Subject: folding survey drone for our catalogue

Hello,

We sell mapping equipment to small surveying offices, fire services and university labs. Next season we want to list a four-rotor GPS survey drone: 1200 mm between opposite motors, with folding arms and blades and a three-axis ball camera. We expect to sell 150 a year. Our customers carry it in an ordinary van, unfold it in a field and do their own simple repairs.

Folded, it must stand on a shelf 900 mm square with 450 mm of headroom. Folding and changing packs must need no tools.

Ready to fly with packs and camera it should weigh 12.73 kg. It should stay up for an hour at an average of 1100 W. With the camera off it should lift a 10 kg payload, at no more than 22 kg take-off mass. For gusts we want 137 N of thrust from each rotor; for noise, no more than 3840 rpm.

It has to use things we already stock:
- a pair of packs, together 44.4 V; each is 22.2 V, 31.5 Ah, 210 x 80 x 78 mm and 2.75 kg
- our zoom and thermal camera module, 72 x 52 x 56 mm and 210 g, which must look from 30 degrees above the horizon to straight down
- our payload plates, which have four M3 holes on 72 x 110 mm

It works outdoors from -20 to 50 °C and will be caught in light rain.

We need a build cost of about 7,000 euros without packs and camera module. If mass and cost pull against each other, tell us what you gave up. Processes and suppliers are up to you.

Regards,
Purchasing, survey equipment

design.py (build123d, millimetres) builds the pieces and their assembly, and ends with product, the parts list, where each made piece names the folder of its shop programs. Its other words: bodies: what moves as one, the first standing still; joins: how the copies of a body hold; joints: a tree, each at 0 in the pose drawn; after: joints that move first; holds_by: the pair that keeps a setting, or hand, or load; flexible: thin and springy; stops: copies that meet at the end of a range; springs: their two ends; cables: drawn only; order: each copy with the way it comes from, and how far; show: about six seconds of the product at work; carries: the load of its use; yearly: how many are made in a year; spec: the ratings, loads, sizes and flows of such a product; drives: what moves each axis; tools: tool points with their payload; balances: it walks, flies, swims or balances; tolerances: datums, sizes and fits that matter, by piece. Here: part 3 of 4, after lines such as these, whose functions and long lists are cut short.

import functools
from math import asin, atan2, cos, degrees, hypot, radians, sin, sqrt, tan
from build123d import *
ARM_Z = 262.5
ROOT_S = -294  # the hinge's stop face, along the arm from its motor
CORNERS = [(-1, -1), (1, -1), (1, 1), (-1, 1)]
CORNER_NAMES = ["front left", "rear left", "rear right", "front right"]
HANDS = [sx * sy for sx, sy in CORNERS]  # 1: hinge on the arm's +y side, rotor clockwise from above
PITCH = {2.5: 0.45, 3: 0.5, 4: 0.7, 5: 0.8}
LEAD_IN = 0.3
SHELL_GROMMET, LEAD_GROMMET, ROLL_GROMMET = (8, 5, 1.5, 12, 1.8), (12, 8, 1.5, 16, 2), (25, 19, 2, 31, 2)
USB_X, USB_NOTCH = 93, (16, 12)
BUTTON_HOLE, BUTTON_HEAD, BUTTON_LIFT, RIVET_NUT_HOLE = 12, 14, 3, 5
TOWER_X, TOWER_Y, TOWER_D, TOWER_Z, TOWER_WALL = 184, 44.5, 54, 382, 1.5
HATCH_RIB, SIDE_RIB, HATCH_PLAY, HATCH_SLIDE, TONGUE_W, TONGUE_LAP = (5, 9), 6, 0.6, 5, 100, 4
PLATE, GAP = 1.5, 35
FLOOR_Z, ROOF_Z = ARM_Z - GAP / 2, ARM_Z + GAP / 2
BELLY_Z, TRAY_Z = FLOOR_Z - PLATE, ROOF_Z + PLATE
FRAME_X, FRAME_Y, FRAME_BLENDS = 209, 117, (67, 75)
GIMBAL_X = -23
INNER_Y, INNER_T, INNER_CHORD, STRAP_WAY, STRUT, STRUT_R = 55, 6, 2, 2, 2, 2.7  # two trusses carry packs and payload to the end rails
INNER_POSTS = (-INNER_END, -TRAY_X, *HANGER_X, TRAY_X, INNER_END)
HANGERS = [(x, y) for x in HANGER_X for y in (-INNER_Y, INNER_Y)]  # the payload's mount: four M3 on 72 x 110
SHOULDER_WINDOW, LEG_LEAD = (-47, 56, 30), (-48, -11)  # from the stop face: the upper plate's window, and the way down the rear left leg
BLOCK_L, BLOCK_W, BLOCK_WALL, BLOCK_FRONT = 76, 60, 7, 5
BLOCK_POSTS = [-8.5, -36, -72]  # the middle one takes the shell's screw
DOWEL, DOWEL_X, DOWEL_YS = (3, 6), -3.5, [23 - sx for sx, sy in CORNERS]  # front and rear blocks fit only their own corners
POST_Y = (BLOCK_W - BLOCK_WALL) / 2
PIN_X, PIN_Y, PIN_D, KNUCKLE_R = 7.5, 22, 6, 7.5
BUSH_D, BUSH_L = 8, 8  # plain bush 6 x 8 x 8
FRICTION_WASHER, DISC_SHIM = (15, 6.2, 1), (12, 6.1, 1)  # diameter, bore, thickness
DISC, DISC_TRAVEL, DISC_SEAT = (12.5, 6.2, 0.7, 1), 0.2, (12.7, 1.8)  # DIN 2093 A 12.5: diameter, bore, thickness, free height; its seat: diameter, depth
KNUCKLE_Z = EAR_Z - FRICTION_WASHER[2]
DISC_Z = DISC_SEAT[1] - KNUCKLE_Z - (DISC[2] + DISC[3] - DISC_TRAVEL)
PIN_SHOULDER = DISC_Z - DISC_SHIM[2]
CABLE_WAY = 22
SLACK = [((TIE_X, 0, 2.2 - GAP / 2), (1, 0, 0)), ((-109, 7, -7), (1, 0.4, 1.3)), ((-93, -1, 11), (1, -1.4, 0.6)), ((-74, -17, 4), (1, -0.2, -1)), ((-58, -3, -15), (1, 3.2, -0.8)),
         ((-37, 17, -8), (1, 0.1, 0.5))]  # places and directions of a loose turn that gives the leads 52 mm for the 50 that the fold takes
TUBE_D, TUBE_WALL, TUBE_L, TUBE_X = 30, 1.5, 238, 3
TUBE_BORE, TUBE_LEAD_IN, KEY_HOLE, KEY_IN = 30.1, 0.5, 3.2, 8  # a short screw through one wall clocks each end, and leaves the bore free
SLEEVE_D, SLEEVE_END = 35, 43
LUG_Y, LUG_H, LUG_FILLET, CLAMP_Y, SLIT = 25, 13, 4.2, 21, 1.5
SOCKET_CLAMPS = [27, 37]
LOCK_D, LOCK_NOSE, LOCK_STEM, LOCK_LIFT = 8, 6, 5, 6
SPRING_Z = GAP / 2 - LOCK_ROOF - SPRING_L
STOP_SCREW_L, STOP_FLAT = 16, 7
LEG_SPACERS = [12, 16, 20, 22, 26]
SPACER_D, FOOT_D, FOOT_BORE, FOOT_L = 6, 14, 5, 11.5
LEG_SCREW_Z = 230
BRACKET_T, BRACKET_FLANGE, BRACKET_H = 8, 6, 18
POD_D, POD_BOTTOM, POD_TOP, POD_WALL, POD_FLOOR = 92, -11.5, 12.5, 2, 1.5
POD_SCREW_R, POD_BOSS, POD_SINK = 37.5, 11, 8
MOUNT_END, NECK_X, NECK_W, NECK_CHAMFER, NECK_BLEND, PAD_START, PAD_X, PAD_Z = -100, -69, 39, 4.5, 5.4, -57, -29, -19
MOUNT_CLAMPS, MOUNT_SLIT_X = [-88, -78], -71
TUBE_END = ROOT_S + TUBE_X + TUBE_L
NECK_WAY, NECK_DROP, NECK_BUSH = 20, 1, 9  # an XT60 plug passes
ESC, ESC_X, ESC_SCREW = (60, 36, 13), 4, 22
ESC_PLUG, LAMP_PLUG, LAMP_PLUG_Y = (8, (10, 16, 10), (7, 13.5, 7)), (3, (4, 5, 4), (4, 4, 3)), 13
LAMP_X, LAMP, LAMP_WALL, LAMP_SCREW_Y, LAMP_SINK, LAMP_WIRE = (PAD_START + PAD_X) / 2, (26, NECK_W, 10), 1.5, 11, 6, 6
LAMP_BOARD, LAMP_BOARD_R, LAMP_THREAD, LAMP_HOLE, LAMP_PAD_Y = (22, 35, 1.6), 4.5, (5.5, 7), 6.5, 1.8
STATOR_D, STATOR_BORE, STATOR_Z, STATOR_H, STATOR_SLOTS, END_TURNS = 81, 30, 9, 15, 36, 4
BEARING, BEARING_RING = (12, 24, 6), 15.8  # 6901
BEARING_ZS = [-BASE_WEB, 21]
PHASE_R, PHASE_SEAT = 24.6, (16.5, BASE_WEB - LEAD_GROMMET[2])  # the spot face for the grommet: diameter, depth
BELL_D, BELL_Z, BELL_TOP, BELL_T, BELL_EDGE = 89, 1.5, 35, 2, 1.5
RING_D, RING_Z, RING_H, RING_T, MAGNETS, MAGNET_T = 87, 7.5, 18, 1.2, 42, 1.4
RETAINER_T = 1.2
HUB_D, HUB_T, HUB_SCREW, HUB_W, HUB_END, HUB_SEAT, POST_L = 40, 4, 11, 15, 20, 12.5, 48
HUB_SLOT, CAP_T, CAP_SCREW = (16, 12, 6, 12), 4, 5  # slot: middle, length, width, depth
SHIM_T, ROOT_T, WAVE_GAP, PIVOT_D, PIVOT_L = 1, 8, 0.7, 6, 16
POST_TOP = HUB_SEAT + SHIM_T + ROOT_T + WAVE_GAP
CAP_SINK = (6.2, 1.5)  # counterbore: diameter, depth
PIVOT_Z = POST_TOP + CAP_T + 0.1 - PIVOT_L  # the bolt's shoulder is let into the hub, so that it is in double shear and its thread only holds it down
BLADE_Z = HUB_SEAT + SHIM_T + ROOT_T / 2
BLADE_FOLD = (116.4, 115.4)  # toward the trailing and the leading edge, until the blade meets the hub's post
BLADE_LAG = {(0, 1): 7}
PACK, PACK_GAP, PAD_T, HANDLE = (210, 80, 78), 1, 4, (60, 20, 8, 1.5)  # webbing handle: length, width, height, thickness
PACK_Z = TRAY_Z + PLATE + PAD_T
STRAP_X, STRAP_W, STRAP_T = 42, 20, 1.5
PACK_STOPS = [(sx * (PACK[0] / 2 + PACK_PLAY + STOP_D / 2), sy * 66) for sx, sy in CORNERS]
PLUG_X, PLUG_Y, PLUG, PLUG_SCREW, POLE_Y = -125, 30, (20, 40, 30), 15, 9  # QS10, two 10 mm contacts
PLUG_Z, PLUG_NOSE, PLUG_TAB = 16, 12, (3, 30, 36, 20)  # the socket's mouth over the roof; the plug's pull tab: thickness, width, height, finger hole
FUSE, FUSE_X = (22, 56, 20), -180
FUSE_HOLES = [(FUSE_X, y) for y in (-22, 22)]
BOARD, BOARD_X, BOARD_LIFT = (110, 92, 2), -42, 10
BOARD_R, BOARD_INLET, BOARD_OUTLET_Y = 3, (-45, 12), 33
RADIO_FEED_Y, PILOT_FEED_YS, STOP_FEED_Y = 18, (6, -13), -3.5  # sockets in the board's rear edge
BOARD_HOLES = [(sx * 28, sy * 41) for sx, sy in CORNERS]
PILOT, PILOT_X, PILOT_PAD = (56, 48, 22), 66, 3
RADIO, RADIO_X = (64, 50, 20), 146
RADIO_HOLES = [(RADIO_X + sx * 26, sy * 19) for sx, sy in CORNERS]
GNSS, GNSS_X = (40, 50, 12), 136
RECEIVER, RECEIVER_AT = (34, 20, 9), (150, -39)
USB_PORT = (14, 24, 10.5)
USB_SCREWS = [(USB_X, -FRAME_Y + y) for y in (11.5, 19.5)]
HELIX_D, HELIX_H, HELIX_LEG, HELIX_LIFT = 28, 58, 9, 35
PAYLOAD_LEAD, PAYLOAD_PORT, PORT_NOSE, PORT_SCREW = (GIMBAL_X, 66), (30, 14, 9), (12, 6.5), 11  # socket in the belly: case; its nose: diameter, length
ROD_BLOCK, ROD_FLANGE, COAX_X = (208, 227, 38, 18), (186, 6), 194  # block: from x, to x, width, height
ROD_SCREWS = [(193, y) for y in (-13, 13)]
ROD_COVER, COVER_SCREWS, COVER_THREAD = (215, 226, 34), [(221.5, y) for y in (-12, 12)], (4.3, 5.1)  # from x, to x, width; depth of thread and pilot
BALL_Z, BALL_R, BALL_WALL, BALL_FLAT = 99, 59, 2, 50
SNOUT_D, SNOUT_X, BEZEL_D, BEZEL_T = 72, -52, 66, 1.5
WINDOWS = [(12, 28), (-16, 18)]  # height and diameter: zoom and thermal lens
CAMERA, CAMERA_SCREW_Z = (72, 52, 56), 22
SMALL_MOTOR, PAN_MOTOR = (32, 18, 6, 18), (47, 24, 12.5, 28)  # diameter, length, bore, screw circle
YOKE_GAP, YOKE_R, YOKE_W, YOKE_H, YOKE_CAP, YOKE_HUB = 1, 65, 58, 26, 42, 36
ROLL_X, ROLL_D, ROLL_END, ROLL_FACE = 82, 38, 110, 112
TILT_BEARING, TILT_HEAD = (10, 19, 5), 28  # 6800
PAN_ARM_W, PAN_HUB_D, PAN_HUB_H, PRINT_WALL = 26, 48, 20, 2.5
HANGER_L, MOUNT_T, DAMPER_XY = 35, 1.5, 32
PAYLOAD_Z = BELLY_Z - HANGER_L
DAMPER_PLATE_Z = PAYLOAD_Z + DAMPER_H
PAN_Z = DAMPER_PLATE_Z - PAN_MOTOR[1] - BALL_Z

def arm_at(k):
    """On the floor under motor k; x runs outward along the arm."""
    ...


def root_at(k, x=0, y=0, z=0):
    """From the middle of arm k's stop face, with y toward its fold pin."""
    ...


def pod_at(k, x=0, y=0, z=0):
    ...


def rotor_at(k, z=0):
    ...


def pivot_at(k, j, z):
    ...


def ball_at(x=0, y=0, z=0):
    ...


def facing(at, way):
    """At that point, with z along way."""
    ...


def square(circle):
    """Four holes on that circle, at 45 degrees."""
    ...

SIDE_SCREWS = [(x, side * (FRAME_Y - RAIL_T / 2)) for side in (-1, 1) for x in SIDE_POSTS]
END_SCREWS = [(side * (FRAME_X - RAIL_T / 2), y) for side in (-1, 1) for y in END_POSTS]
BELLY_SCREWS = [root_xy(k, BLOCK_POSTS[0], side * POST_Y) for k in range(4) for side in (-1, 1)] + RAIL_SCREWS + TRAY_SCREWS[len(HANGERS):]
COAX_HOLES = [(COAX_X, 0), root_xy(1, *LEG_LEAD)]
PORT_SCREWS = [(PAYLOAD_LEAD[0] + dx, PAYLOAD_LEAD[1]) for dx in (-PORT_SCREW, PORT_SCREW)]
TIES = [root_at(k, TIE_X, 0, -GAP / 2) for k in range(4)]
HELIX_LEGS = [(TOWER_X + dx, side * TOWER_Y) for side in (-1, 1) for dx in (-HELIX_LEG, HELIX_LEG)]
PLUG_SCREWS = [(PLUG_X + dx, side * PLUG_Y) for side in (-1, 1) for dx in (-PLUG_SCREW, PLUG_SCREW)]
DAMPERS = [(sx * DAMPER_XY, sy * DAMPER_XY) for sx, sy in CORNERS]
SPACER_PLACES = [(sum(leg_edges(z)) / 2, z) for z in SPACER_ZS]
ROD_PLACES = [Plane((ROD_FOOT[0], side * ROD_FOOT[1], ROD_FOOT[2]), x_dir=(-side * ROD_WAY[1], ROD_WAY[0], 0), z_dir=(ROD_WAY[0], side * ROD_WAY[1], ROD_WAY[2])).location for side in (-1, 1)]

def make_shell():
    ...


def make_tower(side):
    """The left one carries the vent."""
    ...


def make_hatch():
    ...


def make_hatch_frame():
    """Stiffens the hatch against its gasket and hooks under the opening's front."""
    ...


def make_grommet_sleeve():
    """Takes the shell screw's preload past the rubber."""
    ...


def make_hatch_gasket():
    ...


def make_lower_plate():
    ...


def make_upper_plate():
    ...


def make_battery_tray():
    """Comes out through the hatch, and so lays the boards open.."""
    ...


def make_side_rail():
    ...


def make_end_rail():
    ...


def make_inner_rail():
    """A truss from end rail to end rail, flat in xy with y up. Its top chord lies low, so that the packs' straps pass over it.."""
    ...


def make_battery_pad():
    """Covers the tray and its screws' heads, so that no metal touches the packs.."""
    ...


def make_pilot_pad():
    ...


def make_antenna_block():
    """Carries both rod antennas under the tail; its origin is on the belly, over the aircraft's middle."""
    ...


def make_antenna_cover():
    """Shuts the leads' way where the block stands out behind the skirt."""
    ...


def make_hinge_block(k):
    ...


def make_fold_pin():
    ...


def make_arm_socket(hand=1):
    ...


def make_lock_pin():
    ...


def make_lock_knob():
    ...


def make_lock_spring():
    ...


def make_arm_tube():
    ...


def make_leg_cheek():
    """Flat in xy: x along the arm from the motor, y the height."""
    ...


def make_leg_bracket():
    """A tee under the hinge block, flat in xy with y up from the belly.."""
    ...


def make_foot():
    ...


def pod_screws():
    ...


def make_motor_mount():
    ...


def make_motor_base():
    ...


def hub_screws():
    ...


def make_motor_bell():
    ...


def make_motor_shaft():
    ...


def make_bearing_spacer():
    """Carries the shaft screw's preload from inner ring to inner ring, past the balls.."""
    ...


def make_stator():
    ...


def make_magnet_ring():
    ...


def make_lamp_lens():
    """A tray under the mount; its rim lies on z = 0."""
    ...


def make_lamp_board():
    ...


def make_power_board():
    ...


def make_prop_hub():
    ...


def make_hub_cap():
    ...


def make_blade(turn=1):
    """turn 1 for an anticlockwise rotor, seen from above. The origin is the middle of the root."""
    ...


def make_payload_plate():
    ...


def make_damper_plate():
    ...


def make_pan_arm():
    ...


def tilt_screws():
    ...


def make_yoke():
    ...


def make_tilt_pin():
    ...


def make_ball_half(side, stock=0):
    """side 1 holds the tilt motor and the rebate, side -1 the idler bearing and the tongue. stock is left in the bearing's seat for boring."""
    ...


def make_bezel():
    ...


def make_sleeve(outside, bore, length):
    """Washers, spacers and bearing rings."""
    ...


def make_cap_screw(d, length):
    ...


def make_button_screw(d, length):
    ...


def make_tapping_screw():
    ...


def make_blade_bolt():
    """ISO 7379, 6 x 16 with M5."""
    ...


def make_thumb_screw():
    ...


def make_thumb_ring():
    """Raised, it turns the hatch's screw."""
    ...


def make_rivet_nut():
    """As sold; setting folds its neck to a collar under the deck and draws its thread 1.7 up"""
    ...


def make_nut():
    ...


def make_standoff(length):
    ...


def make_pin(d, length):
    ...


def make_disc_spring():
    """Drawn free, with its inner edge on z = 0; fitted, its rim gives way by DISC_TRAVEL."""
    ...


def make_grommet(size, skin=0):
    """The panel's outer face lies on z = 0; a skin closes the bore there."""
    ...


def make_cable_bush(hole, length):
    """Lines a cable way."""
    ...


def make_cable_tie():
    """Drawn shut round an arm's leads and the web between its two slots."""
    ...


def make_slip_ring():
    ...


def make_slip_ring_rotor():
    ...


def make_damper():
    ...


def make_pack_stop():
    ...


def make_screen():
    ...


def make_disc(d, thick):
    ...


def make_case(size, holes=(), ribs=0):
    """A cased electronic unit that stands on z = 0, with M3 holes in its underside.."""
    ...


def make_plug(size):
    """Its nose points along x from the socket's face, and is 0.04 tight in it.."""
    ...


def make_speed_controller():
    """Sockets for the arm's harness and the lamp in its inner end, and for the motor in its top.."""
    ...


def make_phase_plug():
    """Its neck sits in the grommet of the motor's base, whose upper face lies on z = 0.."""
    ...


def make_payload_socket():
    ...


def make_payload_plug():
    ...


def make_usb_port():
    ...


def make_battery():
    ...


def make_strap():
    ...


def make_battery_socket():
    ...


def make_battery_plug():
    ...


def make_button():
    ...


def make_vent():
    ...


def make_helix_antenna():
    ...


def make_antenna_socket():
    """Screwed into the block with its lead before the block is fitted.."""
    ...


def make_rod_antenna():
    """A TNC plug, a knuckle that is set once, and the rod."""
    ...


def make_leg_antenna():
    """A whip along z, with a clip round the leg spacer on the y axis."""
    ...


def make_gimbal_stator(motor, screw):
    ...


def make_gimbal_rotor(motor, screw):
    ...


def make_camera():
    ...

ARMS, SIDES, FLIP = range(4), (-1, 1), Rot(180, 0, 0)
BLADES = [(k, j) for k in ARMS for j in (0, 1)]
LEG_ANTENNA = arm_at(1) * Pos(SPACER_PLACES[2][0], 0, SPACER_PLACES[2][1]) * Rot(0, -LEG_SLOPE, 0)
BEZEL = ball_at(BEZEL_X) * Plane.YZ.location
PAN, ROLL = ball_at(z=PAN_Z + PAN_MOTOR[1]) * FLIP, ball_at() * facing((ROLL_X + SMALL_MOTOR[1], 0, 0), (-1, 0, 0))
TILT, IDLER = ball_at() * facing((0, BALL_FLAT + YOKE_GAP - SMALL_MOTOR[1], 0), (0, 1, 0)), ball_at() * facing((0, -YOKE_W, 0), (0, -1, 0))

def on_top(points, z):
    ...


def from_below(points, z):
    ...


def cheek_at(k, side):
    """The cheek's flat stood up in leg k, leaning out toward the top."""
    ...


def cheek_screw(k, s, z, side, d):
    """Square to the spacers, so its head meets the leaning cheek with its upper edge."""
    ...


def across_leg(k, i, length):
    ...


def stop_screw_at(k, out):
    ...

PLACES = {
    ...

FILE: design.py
    "Fold bush": [root_at(k, PIN_X, PIN_Y, z) for k in ARMS for z in (KNUCKLE_Z - BUSH_L - LEAD_IN, DISC_SEAT[1] - KNUCKLE_Z + LEAD_IN)],
    "Friction washer": [root_at(k, PIN_X, PIN_Y, KNUCKLE_Z) for k in ARMS],
    "Disc spring": [root_at(k, PIN_X, PIN_Y, DISC_Z + i * DISC[2]) for k in ARMS for i in (1, 0)],
    "Disc shim": [root_at(k, PIN_X, PIN_Y, PIN_SHOULDER) for k in ARMS],
    "Block bush": [root_at(k, -BLOCK_FRONT) * Plane.YZ.location for k in ARMS],
    "Socket bush": [root_at(k, TUBE_X) * Plane.ZY.location for k in ARMS],
    "Cable tie": TIES,
    "Lock pin": [root_at(k, PIN_X, -PIN_Y) for k in ARMS],
    "Lock spring": [root_at(k, PIN_X, -PIN_Y, SPRING_Z) for k in ARMS],
    "Lock knob": [root_at(k, PIN_X, -PIN_Y, GAP / 2) for k in ARMS],
    "Lock stop screw": [stop_screw_at(k, LOCK_NOSE / 2 + 0.15 + STOP_SCREW_L) for k in ARMS],
    "Lock stop nut": [stop_screw_at(k, STOP_FLAT) for k in ARMS],
    "Arm tube": [root_at(k, TUBE_X) for k in ARMS],
    "Tube key screw": [p for k in ARMS for p in (root_at(k, TUBE_X + KEY_IN, 0, -GAP / 2) * FLIP, pod_at(k, TUBE_END - KEY_IN, 0, -SLEEVE_D / 2) * FLIP)],
    "Socket clamp screw": [root_at(k, x, CLAMP_Y, LUG_H / 2) for k in ARMS for x in SOCKET_CLAMPS],
    "Mount clamp screw": [pod_at(k, x, side * CLAMP_Y, LUG_H / 2) for k in ARMS for x in MOUNT_CLAMPS for side in SIDES],
    "Motor mount": [pod_at(k) for k in ARMS],
    "Neck bush": [pod_at(k, TUBE_END, 0, -NECK_DROP) * Plane.YZ.location for k in ARMS],
    "Speed controller": [pod_at(k, ESC_X, 0, POD_BOTTOM + POD_FLOOR) for k in ARMS],
    "Controller screw": [pod_at(k, ESC_X + side * ESC_SCREW, 0, POD_BOTTOM) * FLIP for k in ARMS for side in SIDES],
    "Controller plug": [pod_at(k, ESC_X - ESC[0] / 2, 0, POD_BOTTOM + POD_FLOOR + ESC_PLUG[0]) for k in ARMS],
    "Lamp plug": [pod_at(k, ESC_X - ESC[0] / 2, LAMP_PLUG_Y, POD_BOTTOM + POD_FLOOR + LAMP_PLUG[0]) for k in ARMS],
    "Lamp board": [pod_at(k, LAMP_X, 0, PAD_Z) * FLIP for k in ARMS],
    "Red lamp lens": [pod_at(k, LAMP_X, 0, PAD_Z) for k in (0, 3)],
    "Green lamp lens": [pod_at(k, LAMP_X, 0, PAD_Z) for k in (1, 2)],
    "Lamp screw": [pod_at(k, LAMP_X, side * LAMP_SCREW_Y, PAD_Z - LAMP[2] + LAMP_SINK) * FLIP for k in ARMS for side in SIDES],
    "Motor base": [pod_at(k, z=POD_TOP) for k in ARMS],
    "Motor screw": [pod_at(k, x, y, POD_BOTTOM + POD_SINK) * FLIP for k in ARMS for x, y in pod_screws()],
    "Phase lead grommet": [pod_at(k, PHASE_R, 0, POD_TOP) for k in ARMS],
    "Phase plug": [pod_at(k, PHASE_R, 0, POD_TOP) for k in ARMS],
    "Motor stator": [pod_at(k, z=POD_TOP + STATOR_Z) for k in ARMS],
    "Motor bearing outer ring": [pod_at(k, z=POD_TOP + z) for k in ARMS for z in BEARING_ZS],
    "Motor bearing inner ring": [pod_at(k, z=POD_TOP + z) for k in ARMS for z in BEARING_ZS],
    "Bearing spacer": [rotor_at(k, BEARING_ZS[0] + BEARING[2]) for k in ARMS],
    "Motor shaft": [rotor_at(k) for k in ARMS],
    "Motor bell": [rotor_at(k) for k in ARMS],
    "Motor magnet ring": [rotor_at(k, RING_Z) for k in ARMS],
    "Shaft washer": [rotor_at(k, BEARING_ZS[0]) * FLIP for k in ARMS],
    "Shaft screw": [rotor_at(k, BEARING_ZS[0] - RETAINER_T) * FLIP for k in ARMS],
    "Propeller hub": [rotor_at(k, BELL_TOP) for k in ARMS],
    "Hub screw": [rotor_at(k, BELL_TOP + HUB_T) * Pos(x, y) for k in ARMS for x, y in hub_screws()],
    "Hub cap": [rotor_at(k, BELL_TOP + POST_TOP) for k in ARMS],
    "Hub cap screw": [rotor_at(k, BELL_TOP + POST_TOP + CAP_T - CAP_SINK[1]) * Pos(side * CAP_SCREW, 0) for k in ARMS for side in SIDES],
    "Propeller blade CW": [pivot_at(k, j, BLADE_Z) * Rot(0, 0, BLADE_LAG.get((k, j), 0)) for k, j in BLADES if HANDS[k] > 0],
    "Propeller blade CCW": [pivot_at(k, j, BLADE_Z) for k, j in BLADES if HANDS[k] < 0],
    "Pivot washer": [pivot_at(k, j, HUB_SEAT) for k, j in BLADES],
    "Wave washer": [pivot_at(k, j, HUB_SEAT + SHIM_T + ROOT_T) for k, j in BLADES],
    "Pivot bolt": [pivot_at(k, j, PIVOT_Z) for k, j in BLADES],
    "Leg bracket": [root_at(k, x, 0, BELLY_Z - ARM_Z) * Plane.YZ.location for k in ARMS for x in BLOCK_POSTS[1:]],
    "Bracket screw": [root_at(k, x, side * POST_Y, BELLY_Z - BRACKET_FLANGE - ARM_Z) * FLIP for k in ARMS for x in BLOCK_POSTS[1:] for side in SIDES],
    "Leg cheek": [cheek_at(k, side) for k in ARMS for side in SIDES],
    "Cheek screw": [cheek_screw(k, ROOT_S + x, LEG_SCREW_Z, side, 4) for k in ARMS for side in SIDES for x in BLOCK_POSTS[1:]],
    **{f"Leg spacer {length}": [across_leg(k, i, length) for k in ARMS] for i, length in enumerate(LEG_SPACERS)},
    "Spacer screw": [cheek_screw(k, s, z, side, 3) for k in ARMS for side in SIDES for s, z in SPACER_PLACES],
    "Foot": [across_leg(k, 0, FOOT_L) for k in ARMS],
    "Leg antenna": [LEG_ANTENNA],
    "Board spacer": on_top([(BOARD_X + x, y) for x, y in BOARD_HOLES], FLOOR_Z),
    "Spacer foot screw": from_below([(BOARD_X + x, y) for x, y in BOARD_HOLES], BELLY_Z),
    "Power board": [Pos(BOARD_X, 0, FLOOR_Z + BOARD_LIFT)],
    "Board screw": on_top([(BOARD_X + x, y) for x, y in BOARD_HOLES], FLOOR_Z + BOARD_LIFT + BOARD[2]),
    "Flight controller pad": [Pos(PILOT_X, 0, FLOOR_Z)],
    "Flight controller": [Pos(PILOT_X, 0, FLOOR_Z + PILOT_PAD)],
    "Link radio": [Pos(RADIO_X, 0, FLOOR_Z)],
    "Control receiver": [Pos(*RECEIVER_AT, FLOOR_Z)],
    "USB port": [Pos(USB_X, USB_PORT[1] / 2 - FRAME_Y, FLOOR_Z)],
    "Main fuse": [Pos(FUSE_X, 0, FLOOR_Z)],
    "Unit screw": from_below(RADIO_HOLES + FUSE_HOLES + USB_SCREWS + PORT_SCREWS, BELLY_Z),
    "Button spacer": [facing((FRAME_X, 0, ARM_Z), (1, 0, 0))],
    "Arming button": [facing((FRAME_X + BUTTON_LIFT, 0, ARM_Z), (1, 0, 0))],
    "Coax grommet": on_top(COAX_HOLES, FLOOR_Z),
    "Antenna block": [Pos(0, 0, BELLY_Z)],
    "Antenna block screw": on_top(ROD_SCREWS, FLOOR_Z),
    "Antenna cover": [Pos(0, 0, BELLY_Z)],

    "Antenna cover screw": on_top(COVER_SCREWS, BELLY_Z + PLATE),
    "Antenna socket": ROD_PLACES,
    "Rod antenna": ROD_PLACES,
    "GNSS receiver": [Pos(GNSS_X, 0, TRAY_Z)],
    "GNSS standoff": on_top(HELIX_LEGS, TRAY_Z),
    "GNSS antenna": [Pos(TOWER_X, side * TOWER_Y, TRAY_Z + HELIX_LIFT) for side in SIDES],
    "Pack stop": on_top(PACK_STOPS, TRAY_Z),
    "Post screw": from_below(HELIX_LEGS + PACK_STOPS, ROOF_Z),
    "Battery socket": [Pos(PLUG_X, side * PLUG_Y, ROOF_Z) for side in SIDES],
    "Battery socket screw": on_top(PLUG_SCREWS, TRAY_Z),
    "Battery plug": [Pos(PLUG_X, side * PLUG_Y, ROOF_Z) for side in SIDES],
    "Battery pad": [Pos(0, 0, PACK_Z - PAD_T)],
    "Battery": [Pos(0, side * (PACK[1] + PACK_GAP) / 2, PACK_Z) for side in SIDES],
    "Battery strap": [Pos(side * STRAP_X, 0, ROOF_Z) for side in SIDES],
    "Payload socket": [Pos(*PAYLOAD_LEAD, FLOOR_Z)],
    "Payload plug": [Pos(*PAYLOAD_LEAD, FLOOR_Z)],
    "Payload hanger": on_top(HANGERS, PAYLOAD_Z),
    "Payload plate": [Pos(GIMBAL_X, 0, PAYLOAD_Z - MOUNT_T)],
    "Payload screw": from_below(HANGERS, PAYLOAD_Z - MOUNT_T),
    "Damper": [Pos(GIMBAL_X + x, y, PAYLOAD_Z) for x, y in DAMPERS],
    "Damper plate": [Pos(GIMBAL_X, 0, DAMPER_PLATE_Z)],
    "Gimbal controller": [Pos(GIMBAL_X + 27, 0, DAMPER_PLATE_Z + MOUNT_T)],
    "Pan stator": [PAN],
    "Pan rotor": [PAN],
    "Slip ring": [PAN],
    "Slip ring rotor": [PAN],
    "Pan stator screw": [PAN * Pos(x, y, -MOUNT_T) * FLIP for x, y in square(PAN_MOTOR[3])],
    "Pan rotor screw": [PAN * Pos(x, y, PAN_MOTOR[1] + 3) for x, y in square(PAN_MOTOR[3])],
    "Pan arm": [ball_at()],
    "Roll cap": [ball_at() * facing((ROLL_FACE, 0, 0), (1, 0, 0))],
    "Gimbal stator": [ROLL, TILT],
    "Gimbal rotor": [ROLL, TILT],
    "Gimbal stator screw": [motor * Pos(x, y, -wall) * FLIP for motor, wall in ((ROLL, 3), (TILT, PRINT_WALL)) for x, y in square(SMALL_MOTOR[3])],
    "Gimbal rotor screw": [motor * Pos(x, y, SMALL_MOTOR[1] + 3) for motor in (ROLL, TILT) for x, y in square(SMALL_MOTOR[3])],
    "Yoke": [ball_at()],
    "Tilt pin": [IDLER],
    "Tilt pin screw": [IDLER * Pos(x, y) for x, y in tilt_screws()],
    "Tilt bearing outer ring": [IDLER * Pos(0, 0, BALL_FLAT - YOKE_W - TILT_BEARING[2])],
    "Tilt bearing inner ring": [IDLER * Pos(0, 0, BALL_FLAT - YOKE_W - TILT_BEARING[2])],
    "Ball left half": [ball_at()],
    "Ball right half": [ball_at()],
    "Camera": [ball_at()],
    "Camera screw": [ball_at() * facing((0, side * (CAMERA[1] / 2 + 3), z), (0, side, 0)) for side in SIDES for z in (-CAMERA_SCREW_Z, CAMERA_SCREW_Z)],
    "Bezel": [BEZEL],
    "Zoom window": [BEZEL * Pos(0, WINDOWS[0][0], BEZEL_T)],
    "Thermal window": [BEZEL * Pos(0, WINDOWS[1][0], BEZEL_T)],
}


def placed(name, piece):
    return [place * piece for place in PLACES[name]]


if __name__ == "__main__":
    assembly = Compound(children=[
        *placed("Shell", make_shell()),  # Shell
        *placed("Left tower", make_tower(-1)),  # Left tower
        *placed("Right tower", make_tower(1)),  # Right tower
        *placed("Vent", make_vent()),  # Vent
        *placed("Grommet", make_grommet(SHELL_GROMMET)),  # Grommet
        *placed("Grommet sleeve", make_grommet_sleeve()),  # Grommet sleeve
        *placed("Shell screw", make_button_screw(4, 12)),  # Shell screw
        *placed("Hatch", make_hatch()),  # Hatch
        *placed("Hatch frame", make_hatch_frame()),  # Hatch frame
        *placed("Hatch gasket", make_hatch_gasket()),  # Hatch gasket
        *placed("Rivet nut", make_rivet_nut()),  # Rivet nut
        *placed("Hatch thumb screw", make_thumb_screw()),  # Hatch thumb screw
        *placed("Hatch screw ring", make_thumb_ring()),  # Hatch screw ring
        *placed("Lower plate", make_lower_plate()),  # Lower plate
        *placed("Vent screen", make_screen()),  # Vent screen
        *placed("Upper plate", make_upper_plate()),  # Upper plate
        *placed("Side rail", make_side_rail()),  # Side rail
        *placed("End rail", make_end_rail()),  # End rail
        *placed("Inner rail", make_inner_rail()),  # Inner rail
        *placed("Top screw", make_button_screw(3, 8)),  # Top screw
        *placed("Battery tray", make_battery_tray()),  # Battery tray
        *placed("Tray screw", make_button_screw(3, 8)),  # Tray screw
        *placed("Belly screw", make_button_screw(3, 8)),  # Belly screw
        *placed("Hinge block A", make_hinge_block(0)),  # Hinge block A
        *placed("Hinge block B", make_hinge_block(1)),  # Hinge block B
        *placed("Hinge block C", make_hinge_block(2)),  # Hinge block C
        *placed("Hinge block D", make_hinge_block(3)),  # Hinge block D
        *placed("Block dowel", make_pin(*DOWEL)),  # Block dowel
        *placed("Arm socket A", make_arm_socket(1)),  # Arm socket A
        *placed("Arm socket B", make_arm_socket(-1)),  # Arm socket B
        *placed("Fold pin", make_fold_pin()),  # Fold pin
        *placed("Fold bush", make_sleeve(BUSH_D, PIN_D + 0.04, BUSH_L)),  # Fold bush
        *placed("Friction washer", make_sleeve(*FRICTION_WASHER)),  # Friction washer
        *placed("Disc spring", make_disc_spring()),  # Disc spring
        *placed("Disc shim", make_sleeve(*DISC_SHIM)),  # Disc shim
        *placed("Block bush", make_cable_bush(CABLE_WAY, BLOCK_FRONT - 0.2)),  # Block bush
        *placed("Socket bush", make_cable_bush(CABLE_WAY, TUBE_X - 0.2)),  # Socket bush
        *placed("Cable tie", make_cable_tie()),  # Cable tie
        *placed("Lock pin", make_lock_pin()),  # Lock pin
        *placed("Lock spring", make_lock_spring()),  # Lock spring
        *placed("Lock knob", make_lock_knob()),  # Lock knob
        *placed("Lock stop screw", make_cap_screw(3, STOP_SCREW_L)),  # Lock stop screw
        *placed("Lock stop nut", make_nut()),  # Lock stop nut
        *placed("Arm tube", make_arm_tube()),  # Arm tube
        *placed("Tube key screw", make_button_screw(3, 4)),  # Tube key screw
        *placed("Socket clamp screw", make_cap_screw(3, 12)),  # Socket clamp screw
        *placed("Mount clamp screw", make_cap_screw(3, 12)),  # Mount clamp screw
        *placed("Motor mount", make_motor_mount()),  # Motor mount
        *placed("Neck bush", make_cable_bush(NECK_WAY, NECK_BUSH)),  # Neck bush
        *placed("Speed controller", make_speed_controller()),  # Speed controller
        *placed("Controller screw", make_button_screw(3, 6)),  # Controller screw
        *placed("Controller plug", make_plug(ESC_PLUG)),  # Controller plug
        *placed("Lamp plug", make_plug(LAMP_PLUG)),  # Lamp plug
        *placed("Lamp board", make_lamp_board()),  # Lamp board
        *placed("Red lamp lens", make_lamp_lens()),  # Red lamp lens
        *placed("Green lamp lens", make_lamp_lens()),  # Green lamp lens
        *placed("Lamp screw", make_button_screw(3, 8)),  # Lamp screw
        *placed("Motor base", make_motor_base()),  # Motor base
        *placed("Motor screw", make_cap_screw(4, 16)),  # Motor screw
        *placed("Phase lead grommet", make_grommet(LEAD_GROMMET)),  # Phase lead grommet
        *placed("Phase plug", make_phase_plug()),  # Phase plug
        *placed("Motor stator", make_stator()),  # Motor stator
        *placed("Motor bearing outer ring", make_sleeve(BEARING[1], BEARING_RING, BEARING[2])),  # Motor bearing outer ring
        *placed("Motor bearing inner ring", make_sleeve(BEARING_RING, BEARING[0], BEARING[2])),  # Motor bearing inner ring
        *placed("Bearing spacer", make_bearing_spacer()),  # Bearing spacer
        *placed("Motor shaft", make_motor_shaft()),  # Motor shaft
        *placed("Motor bell", make_motor_bell()),  # Motor bell
        *placed("Motor magnet ring", make_magnet_ring()),  # Motor magnet ring
        *placed("Shaft washer", make_sleeve(15, 5.3, RETAINER_T)),  # Shaft washer
        *placed("Shaft screw", make_button_screw(5, 10)),  # Shaft screw
        *placed("Propeller hub", make_prop_hub()),  # Propeller hub
        *placed("Hub screw", make_cap_screw(3, 10)),  # Hub screw
        *placed("Hub cap", make_hub_cap()),  # Hub cap
        *placed("Hub cap screw", make_button_screw(3, 10)),  # Hub cap screw
        *placed("Propeller blade CW", make_blade(-1)),  # Propeller blade CW
        *placed("Propeller blade CCW", make_blade(1)),  # Propeller blade CCW
        *placed("Pivot washer", make_sleeve(16, 6.4, SHIM_T)),  # Pivot washer
        *placed("Wave washer", make_sleeve(12, 6.4, WAVE_GAP)),  # Wave washer
        *placed("Pivot bolt", make_blade_bolt()),  # Pivot bolt
        *placed("Leg bracket", make_leg_bracket()),  # Leg bracket
        *placed("Bracket screw", make_cap_screw(3, 14)),  # Bracket screw
        *placed("Leg cheek", make_leg_cheek()),  # Leg cheek
        *placed("Cheek screw", make_button_screw(4, 12)),  # Cheek screw
        *placed("Leg spacer 12", make_sleeve(SPACER_D, 3, 12)),  # Leg spacer 12
        *placed("Leg spacer 16", make_sleeve(SPACER_D, 3, 16)),  # Leg spacer 16
        *placed("Leg spacer 20", make_sleeve(SPACER_D, 3, 20)),  # Leg spacer 20
        *placed("Leg spacer 22", make_sleeve(SPACER_D, 3, 22)),  # Leg spacer 22
        *placed("Leg spacer 26", make_sleeve(SPACER_D, 3, 26)),  # Leg spacer 26
        *placed("Spacer screw", make_button_screw(3, 6)),  # Spacer screw
        *placed("Foot", make_foot()),  # Foot
        *placed("Leg antenna", make_leg_antenna()),  # Leg antenna
        *placed("Board spacer", make_sleeve(SPACER_D, 3, BOARD_LIFT)),  # Board spacer
        *placed("Spacer foot screw", make_button_screw(3, 6)),  # Spacer foot screw
        *placed("Power board", make_power_board()),  # Power board
        *placed("Board screw", make_button_screw(3, 6)),  # Board screw
        *placed("Flight controller pad", make_pilot_pad()),  # Flight controller pad
        *placed("Flight controller", make_case(PILOT)),  # Flight controller
        *placed("Link radio", make_case(RADIO, [(x - RADIO_X, y) for x, y in RADIO_HOLES], 7)),  # Link radio
        *placed("Control receiver", make_case(RECEIVER)),  # Control receiver
        *placed("USB port", make_usb_port()),  # USB port
        *placed("Main fuse", make_case(FUSE, [(0, y) for x, y in FUSE_HOLES])),  # Main fuse
        *placed("Unit screw", make_button_screw(3, 6)),  # Unit screw
        *placed("Button spacer", make_sleeve(BUTTON_HEAD, BUTTON_HOLE + 0.2, BUTTON_LIFT)),  # Button spacer
        *placed("Arming button", make_button()),  # Arming button
        *placed("Coax grommet", make_grommet(SHELL_GROMMET)),  # Coax grommet
        *placed("Antenna block", make_antenna_block()),  # Antenna block
        *placed("Antenna block screw", make_button_screw(3, 8)),  # Antenna block screw
        *placed("Antenna cover", make_antenna_cover()),  # Antenna cover
        *placed("Antenna cover screw", make_button_screw(2.5, 5)),  # Antenna cover screw
        *placed("Antenna socket", make_antenna_socket()),  # Antenna socket
        *placed("Rod antenna", make_rod_antenna()),  # Rod antenna
        *placed("GNSS receiver", make_case(GNSS)),  # GNSS receiver
        *placed("GNSS standoff", make_standoff(HELIX_LIFT)),  # GNSS standoff
        *placed("GNSS antenna", make_helix_antenna()),  # GNSS antenna
        *placed("Pack stop", make_pack_stop()),  # Pack stop
        *placed("Post screw", make_button_screw(3, 8)),  # Post screw
        *placed("Battery socket", make_battery_socket()),  # Battery socket
        *placed("Battery socket screw", make_button_screw(3, 6)),  # Battery socket screw
        *placed("Battery plug", make_battery_plug()),  # Battery plug
        *placed("Battery pad", make_battery_pad()),  # Battery pad
        *placed("Battery", make_battery()),  # Battery
        *placed("Battery strap", make_strap()),  # Battery strap
        *placed("Payload socket", make_payload_socket()),  # Payload socket
        *placed("Payload plug", make_payload_plug()),  # Payload plug
        *placed("Payload hanger", make_standoff(HANGER_L)),  # Payload hanger
        *placed("Payload plate", make_payload_plate()),  # Payload plate
        *placed("Payload screw", make_button_screw(3, 8)),  # Payload screw
        *placed("Damper", make_damper()),  # Damper
        *placed("Damper plate", make_damper_plate()),  # Damper plate
        *placed("Gimbal controller", make_case((20, 40, 10))),  # Gimbal controller
        *placed("Pan stator", make_gimbal_stator(PAN_MOTOR, 3)),  # Pan stator
        *placed("Pan rotor", make_gimbal_rotor(PAN_MOTOR, 3)),  # Pan rotor
        *placed("Slip ring", make_slip_ring()),  # Slip ring
        *placed("Slip ring rotor", make_slip_ring_rotor()),  # Slip ring rotor
        *placed("Pan stator screw", make_button_screw(3, 6)),  # Pan stator screw
        *placed("Pan rotor screw", make_button_screw(3, 6)),  # Pan rotor screw
        *placed("Pan arm", make_pan_arm()),  # Pan arm
        *placed("Roll cap", make_grommet(ROLL_GROMMET, 1)),  # Roll cap
        *placed("Gimbal stator", make_gimbal_stator(SMALL_MOTOR, 2.5)),  # Gimbal stator
        *placed("Gimbal rotor", make_gimbal_rotor(SMALL_MOTOR, 2.5)),  # Gimbal rotor
        *placed("Gimbal stator screw", make_button_screw(2.5, 6)),  # Gimbal stator screw
        *placed("Gimbal rotor screw", make_button_screw(2.5, 6)),  # Gimbal rotor screw
        *placed("Yoke", make_yoke()),  # Yoke
        *placed("Tilt pin", make_tilt_pin()),  # Tilt pin
        *placed("Tilt pin screw", make_tapping_screw()),  # Tilt pin screw
        *placed("Tilt bearing outer ring", make_sleeve(TILT_BEARING[1], 12.9, TILT_BEARING[2])),  # Tilt bearing outer ring
        *placed("Tilt bearing inner ring", make_sleeve(12.9, TILT_BEARING[0], TILT_BEARING[2])),  # Tilt bearing inner ring
        *placed("Ball left half", make_ball_half(-1)),  # Ball left half
        *placed("Ball right half", make_ball_half(1)),  # Ball right half
        *placed("Camera", make_camera()),  # Camera
        *placed("Camera screw", make_cap_screw(3, 8)),  # Camera screw
        *placed("Bezel", make_bezel()),  # Bezel
        *placed("Zoom window", make_disc(WINDOWS[0][1] + 4, 1)),  # Zoom window
        *placed("Thermal window", make_disc(WINDOWS[1][1] + 4, 1)),  # Thermal window
    ])


# ---- The product

def all_of(*names):
    return [f"{name}-{i + 1}" for name in names for i in range(len(PLACES[name]))]


def of_arm(k, *names):
    """The copies of these pieces that belong to arm k."""
    return [copy for name in names for per in [len(PLACES[name]) // 4] for copy in all_of(name)[k * per:(k + 1) * per]]


def hand_of(name, k):
    return f"{name} {'AB'[k % 2]}-{k // 2 + 1}"


def block_of(k):
    return f"Hinge block {'ABCD'[k]}-1"


def blade_of(k, j):
    return f"Propeller blade {('CW', 'CCW')[k % 2]}-{2 * (k // 2) + j + 1}"


def blade_range(k, j):
    return [BLADE_LAG.get((k, j), 0) + angle for angle in (-BLADE_FOLD[0], BLADE_FOLD[1])]


def lens_of(k):
    return ["Red lamp lens-1", "Green lamp lens-1", "Green lamp lens-2", "Red lamp lens-2"][k]


def xyz(place, point=(0, 0, 0)):
    return [round(v, 3) for v in (place * Pos(point)).position]


def way(place, direction):
    return [round(v, 4) for v in ((place * Pos(Vector(direction).normalized())).position - place.position)]


def put(copies, direction=(0, 0, 1), travel=40):
    """Steps that bring these copies in from a direction of their own; those that come the same way share a step."""
    steps = {}
    for copy in [copies] if isinstance(copies, str) else copies:
        name, _, number = copy.rpartition("-")
        steps.setdefault(tuple(way(PLACES[name][int(number) - 1], direction)), []).append(copy)
    return [{"put": names, "from": list(direction), "travel": travel} for direction, names in steps.items()]


def group(name, first, steps, direction=None, travel=60):
    """Built aside on first, then brought in from that direction."""
    arrival = {"put": [f"@{name}"], "from": list(direction), "travel": travel} if direction else {"put": [f"@{name}"]}
    return [{"group": name, "steps": [*([{"put": [first]}] if first else []), *steps]}, arrival]


TOP, BELOW = (0, 0, 1), (0, 0, -1)


def belly_screws(points):
    return put([f"Belly screw-{i + 1}" for i, at in enumerate(BELLY_SCREWS) if at in points])


def hinge_steps(k):
    bushes, discs = of_arm(k, "Fold bush"), of_arm(k, "Disc spring")
    return [*group(f"hinge {k + 1}", hand_of("Arm socket", k), [
        *put(bushes[0]), *put(bushes[1], BELOW), *put(of_arm(k, "Socket bush"), BELOW, 50), *put(of_arm(k, "Lock spring"), BELOW), *put(of_arm(k, "Lock pin"), BELOW, 70),
        *put(of_arm(k, "Lock stop nut")), *put(of_arm(k, "Lock stop screw")),
        *put(discs[0], BELOW), *put(discs[1], BELOW), *put(of_arm(k, "Disc shim"), BELOW), *put(of_arm(k, "Friction washer")),
        {**put(block_of(k), (-1, 0, 0))[0], "aside": {of_arm(k, "Lock pin")[0]: [0, 0, LOCK_LIFT]}},
        *put(of_arm(k, "Fold pin"), BELOW), *put(of_arm(k, "Block bush"), BELOW, 80), *put(of_arm(k, "Block dowel"), BELOW)], TOP),
        *belly_screws(BELLY_SCREWS[2 * k:2 * k + 2])]


def rail_steps():
    """One hand holds each rail on the plate while the other drives its screws."""
    rails = [(f"Side rail-{i + 1}", [at for at in SIDE_SCREWS if at[1] * side > 0]) for i, side in enumerate(SIDES)]
    rails += [(f"End rail-{i + 1}", [at for at in END_SCREWS if at[0] * side > 0]) for i, side in enumerate(SIDES)]
    rails += [(f"Inner rail-{i + 1}", [(x, side * INNER_Y) for x in INNER_POSTS]) for i, side in enumerate(SIDES)]
    return [step for copy, points in rails for step in ({"put": [copy], "from": TOP, "travel": 40}, *belly_screws(points))]


def leg_steps(k):
    cheeks, spacers = of_arm(k, "Leg cheek"), of_arm(k, *[f"Leg spacer {length}" for length in LEG_SPACERS])
    screws = of_arm(k, "Spacer screw"), of_arm(k, "Cheek screw")
    across = way(arm_at(k), (0, 1, 0))
    return group(f"leg {k + 1}", cheeks[0], [
        {"put": spacers + of_arm(k, "Leg bracket"), "from": across, "travel": 60}, *put(screws[0][:5] + screws[1][:2]),
        {"put": of_arm(k, "Foot") + (["Leg antenna-1"] if k == 1 else []), "from": across, "travel": 40},
        {"put": [cheeks[1]], "from": across, "travel": 30}, *put(screws[0][5:] + screws[1][2:])], BELOW)


def arm_steps(k):
    outer, inner, keys = of_arm(k, "Motor bearing outer ring"), of_arm(k, "Motor bearing inner ring"), of_arm(k, "Tube key screw")
    bell = group(f"bell {k + 1}", of_arm(k, "Motor bell")[0], [*put(of_arm(k, "Motor magnet ring"), BELOW), *put(of_arm(k, "Motor shaft"), BELOW, 50)], TOP)
    motor = group(f"motor {k + 1}", of_arm(k, "Motor base")[0], [
        *put([outer[0], inner[0]], BELOW), *put(of_arm(k, "Bearing spacer")), *put([outer[1], inner[1]]), *put(of_arm(k, "Phase lead grommet")),
        *put(of_arm(k, "Motor stator")), *put(of_arm(k, "Phase plug"), BELOW), *bell, *put(of_arm(k, "Shaft washer")), *put(of_arm(k, "Shaft screw"))], TOP)
    controller = group(f"controller {k + 1}", of_arm(k, "Speed controller")[0], put(of_arm(k, "Controller plug", "Lamp plug"), (-1, 0, 0), 20), TOP)
    return [*group(f"arm {k + 1}", of_arm(k, "Motor mount")[0], [
        *put(of_arm(k, "Neck bush"), BELOW, 70), *put(of_arm(k, "Arm tube"), (-1, 0, 0), 60), *put(keys[1]), *put(of_arm(k, "Mount clamp screw")),
        *controller, *put(of_arm(k, "Controller screw")), *motor, *put(of_arm(k, "Motor screw")),
        *put(of_arm(k, "Lamp board")), *put(lens_of(k), BELOW), *put(of_arm(k, "Lamp screw"))], way(arm_at(k), (1, 0, 0))),
        *put(keys[0]), *put(of_arm(k, "Socket clamp screw"))]


def propeller_steps(k):
    return [*group(f"propeller {k + 1}", of_arm(k, "Propeller hub")[0], [
        *put(of_arm(k, "Pivot washer")), *put([blade_of(k, j) for j in (0, 1)]), *put(of_arm(k, "Wave washer")), *put(of_arm(k, "Hub cap")),
        *put(of_arm(k, "Hub cap screw")), *put(of_arm(k, "Pivot bolt"))], TOP), *put(of_arm(k, "Hub screw"))]


def gimbal_steps():
    stator_screws, rotor_screws, camera_screws = all_of("Gimbal stator screw"), all_of("Gimbal rotor screw"), all_of("Camera screw")
    left = group("left half", "Ball left half-1", put(all_of("Tilt bearing outer ring", "Tilt bearing inner ring")), (0, -1, 0))
    bezel = group("bezel", "Bezel-1", put(all_of("Zoom window", "Thermal window")), (0, -1, 0), 80)
    camera = group("ball", "Ball right half-1", [
        *put(["Gimbal stator-2", "Gimbal rotor-2"]), *put(stator_screws[4:]), *put("Camera-1", (0, -1, 0), 60), *put(camera_screws[2:]),
        *bezel, *left, *put(camera_screws[:2])], (-1, 0, 0), 130)
    return group("gimbal", "Pan arm-1", [
        *put(["Pan stator-1", "Pan rotor-1"], BELOW), *put(all_of("Pan rotor screw"), travel=25),
        *put(["Gimbal stator-1", "Gimbal rotor-1"]), *put(stator_screws[:4]), *put("Roll cap-1"),
        *put("Yoke-1", (-1, 0, 0)), *put(rotor_screws[:4]), *camera, *put(rotor_screws[4:]), *put("Tilt pin-1"), *put(all_of("Tilt pin screw")),
        *group("damper mount", "Payload plate-1", [*put(all_of("Damper")), *put("Damper plate-1")], TOP),
        *put(all_of("Pan stator screw")), *put(["Slip ring-1", "Slip ring rotor-1"], BELOW), *put("Gimbal controller-1")], BELOW)


ORDER = [
    {"put": ["Lower plate-1"]}, *put(all_of("Coax grommet", "Vent screen")),
    *[step for k in ARMS for step in hinge_steps(k)], *rail_steps(),
    *[step for spacer, foot in zip(all_of("Board spacer"), all_of("Spacer foot screw")) for step in (*put(spacer), *put(foot))], *put(all_of("Payload hanger"), BELOW),
    *[step for k in ARMS for step in leg_steps(k)], *put(all_of("Bracket screw")),
    *group("antenna block", "Antenna block-1", [*put(all_of("Antenna socket")), *put("Antenna cover-1"), *put(all_of("Antenna cover screw"))], BELOW), *put(all_of("Antenna block screw")),
    *put(all_of("Main fuse", "Link radio", "Control receiver", "Payload socket")), *put("USB port-1", (0, 1, 0), 15), *put(all_of("Unit screw")),
    *group("upper plate", "Upper plate-1", [
        *put(all_of("Battery socket"), BELOW), *put(all_of("Battery socket screw")), *put(all_of("Pack stop", "GNSS receiver")),
        *[step for i in (0, 1) for step in group(f"GNSS mast {i + 1}", f"GNSS antenna-{i + 1}", put(all_of("GNSS standoff")[2 * i:2 * i + 2], BELOW), TOP)],
        *put(all_of("Post screw"))], TOP),
    *put(all_of("Top screw")),
    *[step for k in ARMS for step in arm_steps(k)], {"put": all_of("Cable tie"), "in_place": "threaded"},
    *group("shell", "Shell-1", [*put(all_of("Left tower", "Right tower"), travel=110), *put(all_of("Vent", "Rivet nut")), *put(all_of("Grommet"), travel=10)], TOP, 150),
    *put(all_of("Grommet sleeve"), travel=15), *put(all_of("Shell screw")), *put(all_of("Lock knob")), *put("Button spacer-1"), *put("Arming button-1"), *put(all_of("Rod antenna")),
    *put(all_of("Power board", "Flight controller pad"), travel=140), *put("Flight controller-1", travel=140), *put(all_of("Board screw"), travel=140),  # through the hatch
    *put("Battery tray-1", travel=110), *put(all_of("Tray screw"), travel=110), *put("Battery pad-1", travel=110),
    *gimbal_steps(), *put(all_of("Payload screw")), *put("Payload plug-1", BELOW, 10),
    *put(all_of("Battery"), travel=110), {"put": all_of("Battery strap"), "in_place": "threaded"},  # the straps lie open in their slots before the tray goes in
    *put(all_of("Battery plug"), travel=100),
    {"group": "hatch", "steps": [{"put": ["Hatch-1"]}, *put(all_of("Hatch gasket", "Hatch frame"), BELOW)]},
    {"put": ["@hatch"], "path": [[HATCH_SLIDE, 0, 0], [0, 0, 40]]}, *put(all_of("Hatch thumb screw", "Hatch screw ring")),
    *[step for k in ARMS for step in propeller_steps(k)],
]


def cable(d, finish, *points):
    """points: body, the place that the point is measured from, the point, the cable's direction there."""
    return {"d": d, "finish": f"{finish} rubber", "through": [[body, xyz(place, at), way(place, along)] for body, place, at, along in points]}


def frame_point(at, along):
    return "frame", Location(), at, along


def arm_cables(k):
    sx, sy = CORNERS[k]
    arm, top, plug = f"{CORNER_NAMES[k]} arm", FLOOR_Z + BOARD_LIFT + BOARD[2], PLACES["Controller plug"][k]
    leads = []
    for d, colour, y, z, in_bundle in ((4.2, "black", -3.6, 1.5, (-2.2, 0, 0)), (4.2, "red", 3.6, 1.5, (2.2, 0, 0)), (2.4, "white", 0, -3, (0, 2.7, 0))):
        if d > 3:  # from the XT60 sockets at the board's ends, black on pole 1 (minus) and red on pole 2 (plus), through the inner rail
            start = [frame_point((BOARD_X + sx * (BOARD[0] / 2 + 1), sy * BOARD_OUTLET_Y + sx * y, top + 4), (sx, 0, 0))]
            if sx > 0:
                start += [frame_point((54 - sy * y * 0.8, sy * INNER_Y + y * 0.5, top + 2), (0.7, sy, 0)), frame_point((115, sy * 72 + y, ARM_Z - 4), (1, 0, 0))]
            else:
                start += [frame_point((-122, sy * (BOARD_OUTLET_Y + 3) - y, top + 3), (-1, 0.3 * sy, 0)), frame_point((-146 - sy * y * 0.8, sy * INNER_Y - y * 0.5, top - 1), (-0.6, sy, -0.15))]
        else:
            start = [frame_point((PILOT_X - 6 + sx * 3, sy * PILOT[1] / 2, FLOOR_Z + 21), (0, sy, 0)), frame_point((56 + sx * 3, sy * INNER_Y, ARM_Z + 3), (0, sy, 0))]
            start += [frame_point((115, sy * 72, ARM_Z + 4), (1, 0, 0))] if sx > 0 else [
                frame_point((30, sy * 72, ARM_Z + 6), (-1, 0, 0)), frame_point((-115, sy * 72, ARM_Z + 4), (-1, 0, 0))]
        root = root_at(k)
        slack = [("frame", root * Plane(at, x_dir=Vector(TOP).cross(Vector(along)), z_dir=along).location, in_bundle, TOP) for at, along in SLACK]
        leads.append(cable(d, colour, *start, *slack, ("frame", root, (-1, y, z), (1, 0, 0)), (arm, root, (22, y, z), (1, 0, 0)),
                           (arm, pod_at(k), (TUBE_END - 16, y, z - 2), (1, 0, 0)), (arm, plug, (-ESC_PLUG[1][0], y, z), (1, 0, 0))))
    for i in range(3):
        x, y = PHASE_R + 2.2 * cos(radians(120 * i)), 2.2 * sin(radians(120 * i))
        leads.append(cable(3.2, "black", (arm, pod_at(k), (x, y, POD_TOP + LEAD_GROMMET[4] + 1.5), TOP), (arm, pod_at(k), (x, y, POD_TOP + STATOR_Z), TOP)))
    for y, colour in ((-1, "red"), (1, "black")):  # red to the lamp board's 5 V pad, black to its ground pad
        leads.append(cable(1.2, colour, (arm, PLACES["Lamp plug"][k], (-LAMP_PLUG[1][0], y, 0), (-1, 0, 0)), (arm, pod_at(k), (LAMP_X + LAMP_WIRE + y, 6, -8.2), (0, -1, 0)),
                           (arm, pod_at(k), (LAMP_X + LAMP_WIRE + y, 0, -13), BELOW), (arm, pod_at(k), (LAMP_X + LAMP_WIRE, -y * LAMP_PAD_Y, PAD_Z), BELOW)))
    return leads


RIBBON = [(-1.4, "black"), (0, "red"), (1.4, "white")]  # ground, 5 V and signal
BUS_RIBBON = [(-2.1, "black"), (-0.7, "yellow"), (0.7, "white"), (2.1, "red")]  # ground, CAN low, CAN high and 5 V

def body_cables():
    top, ball, leg = FLOOR_Z + BOARD_LIFT + BOARD[2], ball_at(), arm_at(1)
    leads = []
    for side, colour, other in zip(SIDES, ("black", "red"), ("red", "black")):  # the inner poles feed the board; the outer ones are linked through the fuse
        for y, rise, pole in ((PLUG_Y - POLE_Y, 28, colour), (PLUG_Y + POLE_Y, 20, other)):  # a pack's leads bend twice, which lets its plug lift
            crest = ROOF_Z + PLUG_Z + PLUG[2] + rise
            leads.append(cable(6.5, pole, frame_point((-PACK[0] / 2, side * (y + 36), crest), (-1, 0, 0)), frame_point((PLUG_X, side * (y + 18), crest), (0, -side, 0)),
                               frame_point((PLUG_X, side * y, crest - rise), BELOW)))
        leads.append(cable(6.5, colour, frame_point((PLUG_X + PLUG[0] / 2, side * (PLUG_Y - POLE_Y), ROOF_Z - 10), (1, 0, 0)),
                           frame_point((BOARD_X + BOARD_INLET[0], side * BOARD_INLET[1], top + 13), (1, 0, 0))))
        leads.append(cable(6.5, other, frame_point((PLUG_X - PLUG[0] / 2, side * (PLUG_Y + POLE_Y), ROOF_Z - 10), (-1, 0, 0)),
                           frame_point((FUSE_X + FUSE[0] / 2, side * 20, FLOOR_Z + 15), (-1, 0, 0))))
        leads.append(cable(2, "black", frame_point((TOWER_X, side * TOWER_Y, TRAY_Z + HELIX_LIFT), BELOW), frame_point((TOWER_X - 4, side * 30, TRAY_Z + 14), (-0.5, -side, -0.7)),
                           frame_point((GNSS_X + GNSS[0] / 2, side * 18, TRAY_Z + 6), (-1, 0, 0))))
        stud = ROD_PLACES[side > 0]
        leads.append(cable(1.2, "black", ("frame", stud, (0, 0, -10), BELOW), frame_point((206, side * 2, BELLY_Z - 3.3), (-1, 0, 0)),
                           frame_point((COAX_X + 5, side, BELLY_Z - 3.5), (-1, 0, 0)), frame_point((COAX_X - 0.5, side, FLOOR_Z + 2), TOP),
                           frame_point((RADIO_X + RADIO[0] / 2, side * 8, FLOOR_Z + 12), (-1, 0, 0))))
    pilot, rear = [PILOT_X + s * PILOT[0] / 2 for s in SIDES], BOARD_X + BOARD[0] / 2
    leads += [
        *[cable(3, "white", frame_point((rear, y, top + 3), (1, 0, 0)), frame_point((pilot[0], y, top + 3), (1, 0, 0))) for y in PILOT_FEED_YS],
        cable(3, "red", frame_point((rear - 2, RADIO_FEED_Y, top + 3), (1, 0, 0)), frame_point((42, RADIO_FEED_Y - 2, ROOF_Z - 6), (1, 0, 0)),
              frame_point((RADIO_X - RADIO[0] / 2 - 8, 10, ROOF_Z - 6), (1, 0, 0)), frame_point((RADIO_X - 26, 10, FLOOR_Z + RADIO[2]), (0.4, 0, -1))),
        cable(3, "white", frame_point((pilot[1], 0, FLOOR_Z + 10), (1, 0, 0)), frame_point((RADIO_X - RADIO[0] / 2, 0, FLOOR_Z + 10), (1, 0, 0))),
        *[cable(1.3, colour, frame_point((GNSS_X + GNSS[0] / 2, y, TRAY_Z + 7), (1, 0, 0)), frame_point((172, y, TRAY_Z + 7), (1, 0, 0)), frame_point((181, y, ROOF_Z), BELOW),
                frame_point((172, y, ROOF_Z - 9), (-1, 0, 0)), frame_point((pilot[1], y - 6, FLOOR_Z + 20), (-1, 0, 0))) for y, colour in BUS_RIBBON],
        *[cable(1.3, colour, frame_point((RECEIVER_AT[0] - RECEIVER[0] / 2, RECEIVER_AT[1], FLOOR_Z + 5 + z), (-1, 0, 0)), frame_point((110, -30, FLOOR_Z + 6 + z), (-0.8, 1, 0)),
                frame_point((pilot[1], -18, FLOOR_Z + 8 + z), (-1, 0, 0))) for z, colour in RIBBON],
        cable(3, "black", frame_point((USB_X, USB_PORT[1] - FRAME_Y, FLOOR_Z + 4), (0, 1, 0)), frame_point((74, -INNER_Y, FLOOR_Z + 6), (0, 1, 0)),
              frame_point((PILOT_X + 12, -PILOT[1] / 2, FLOOR_Z + 7), (0, 1, 0))),
        cable(2.4, "red", frame_point((rear, STOP_FEED_Y, top + 3), (1, 0, 0)), frame_point((42, STOP_FEED_Y - 4, ROOF_Z - 6), (1, -0.2, 0)), frame_point((160, -14, ROOF_Z - 7), (1, 0, 0)),
              frame_point((FRAME_X + BUTTON_LIFT - 18, -2.5, ARM_Z), (1, 0, 0))),
        cable(2.4, "red", frame_point((FRAME_X + BUTTON_LIFT - 18, 2.5, ARM_Z), (-1, 0, 0)), frame_point((185, 14, ARM_Z), (0, 1, 0)), frame_point((165, 32, ARM_Z), (-1, 0, 0)),
              frame_point((120, 32, ARM_Z), (-1, 0, 0)), frame_point((pilot[1], 18, ARM_Z - 4), (-1, 0, 0))),
        cable(2.4, "black", frame_point((RECEIVER_AT[0] + 6, RECEIVER_AT[1] - RECEIVER[1] / 2, FLOOR_Z + 5), (0, -1, 0)), frame_point((RECEIVER_AT[0] + 9, -INNER_Y - 8, FLOOR_Z + 5), (0.4, -1, 0)),
              ("frame", leg, (ROOT_S - BLOCK_L - 8, 11, FLOOR_Z + 3), (1, 0, 0)), ("frame", leg, (ROOT_S + LEG_LEAD[0] - 8, -LEG_LEAD[1] + 2, FLOOR_Z + 8), (1, -0.2, 0)),
              ("frame", leg, (ROOT_S + LEG_LEAD[0], -LEG_LEAD[1], FLOOR_Z), BELOW), ("frame", leg, (ROOT_S + LEG_LEAD[0] + 2, 8, 226), (0.4, -0.2, -1)),
              ("frame", leg, (ROOT_S - 24, 2, 207), (1, 0, -0.9)), ("frame", leg, (ROOT_S - 1, 4, 172), (0.55, 0, -1)), ("frame", LEG_ANTENNA, (7.5, 0, 15), BELOW)),
        cable(3.5, "black", frame_point((PAYLOAD_LEAD[0], BOARD[1] / 2 - 2, top + 3), (0, 1, 0)), frame_point((PAYLOAD_LEAD[0], INNER_Y + 1, top + 4), (0, 1, 0)),
              frame_point((*PAYLOAD_LEAD, FLOOR_Z + PAYLOAD_PORT[2]), (0, 0.6, -1))),
        cable(2.4, "white", frame_point((RADIO_X - RADIO[0] / 2, 20, FLOOR_Z + 6), (-1, 0.5, 0)), frame_point((80, 38, FLOOR_Z + 4), (-1, 0.3, 0)), frame_point((50, INNER_Y, FLOOR_Z + 5), (-0.8, 1, 0)),
              frame_point((PAYLOAD_LEAD[0] + PAYLOAD_PORT[0] / 2, PAYLOAD_LEAD[1], FLOOR_Z + 5), (-1, 0, 0))),
        cable(4, "black", frame_point((PAYLOAD_LEAD[0], PAYLOAD_LEAD[1] - PORT_NOSE[0] / 2 - 1, FLOOR_Z - sum(PORT_NOSE) + 6), (0, -1, 0)),
              frame_point((GIMBAL_X + 14, 44, DAMPER_PLATE_Z + 9), (1, -0.7, 0)), frame_point((GIMBAL_X + 27, 20, DAMPER_PLATE_Z + 7), (0, -1, 0))),
        cable(3, "black", frame_point((GIMBAL_X + 17, 0, DAMPER_PLATE_Z + 10), (-1, 0, 0.3)), frame_point((GIMBAL_X, 0, DAMPER_PLATE_Z + MOUNT_T + 2), (-0.5, 0, -1))),
        cable(3, "black", frame_point((GIMBAL_X + 37, 0, DAMPER_PLATE_Z + 10), (1, 0, 0)), frame_point((GIMBAL_X + 49, 0, DAMPER_PLATE_Z + 2), BELOW),
              frame_point((GIMBAL_X + 38, 0, DAMPER_PLATE_Z - 6), (-1, 0, 0)), frame_point((GIMBAL_X + PAN_MOTOR[0] / 2, 0, DAMPER_PLATE_Z - 4), (-1, 0, 0))),
        cable(3, "black", ("pan arm", ball, (0, 0, PAN_Z - 3), BELOW), ("pan arm", ball, (14, 0, PAN_Z - 12), (1, 0, 0)), ("pan arm", ball, (40, 0, PAN_Z - 13), (1, 0, -0.5)),
              ("pan arm", ball, (88, 0, 54), (1, 0, -0.8)), ("pan arm", ball, (105, 0, 24), BELOW), ("pan arm", ball, (106, 0, 12), BELOW),
              ("pan arm", ball, (ROLL_X + SMALL_MOTOR[1], 0, 3.3), (-1, 0, -0.3))),
        cable(3, "black", ("pan arm", ball, (ROLL_X + SMALL_MOTOR[1], 0, -1.4), (-1, 0, 0)), ("yoke", ball, (ROLL_X - 6, 0, 0), (-1, 0, 0)), ("yoke", ball, (60.5, 12, 0), (-0.2, 1, 0)),
              ("yoke", ball, (47.5, 39.3, 0), (-0.64, 0.77, 0)), ("yoke", ball, (30.3, 53.6, 0), (-0.87, 0.4, 0)), ("yoke", ball, (8, 54.6, 0), (-1, 0, 0)),
              ("yoke", ball, (0, 47, 0), (0, -1, 0)), ("camera", ball, (0, CAMERA[1] / 2, 0), (0, -1, 0))),
        cable(3, "black", ("camera", ball, (-2.4, CAMERA[1] / 2, 0), (0, 1, 0)), ("camera", ball, (-2.4, BALL_FLAT + YOKE_GAP - SMALL_MOTOR[1], 0), (0, 1, 0))),
    ]
    return leads


def made(folder, material, finish, **more):
    return {"folder": folder, "material": material, "finish": finish, **more}


def bought(name, finish, grams=None, material=None, threads=None):
    return {key: value for key, value in dict(bought=name, finish=finish, grams=grams, material=material, threads=threads).items() if value}


def thread(d, start, end, male=False, pitch=None):
    return {"male": male, "d": d, "pitch": pitch or PITCH[d], "from": list(start), "to": list(end)}


def holes(points, d=3, z=(0, 6)):
    return [thread(d, (x, y, z[0]), (x, y, z[1])) for x, y in points]
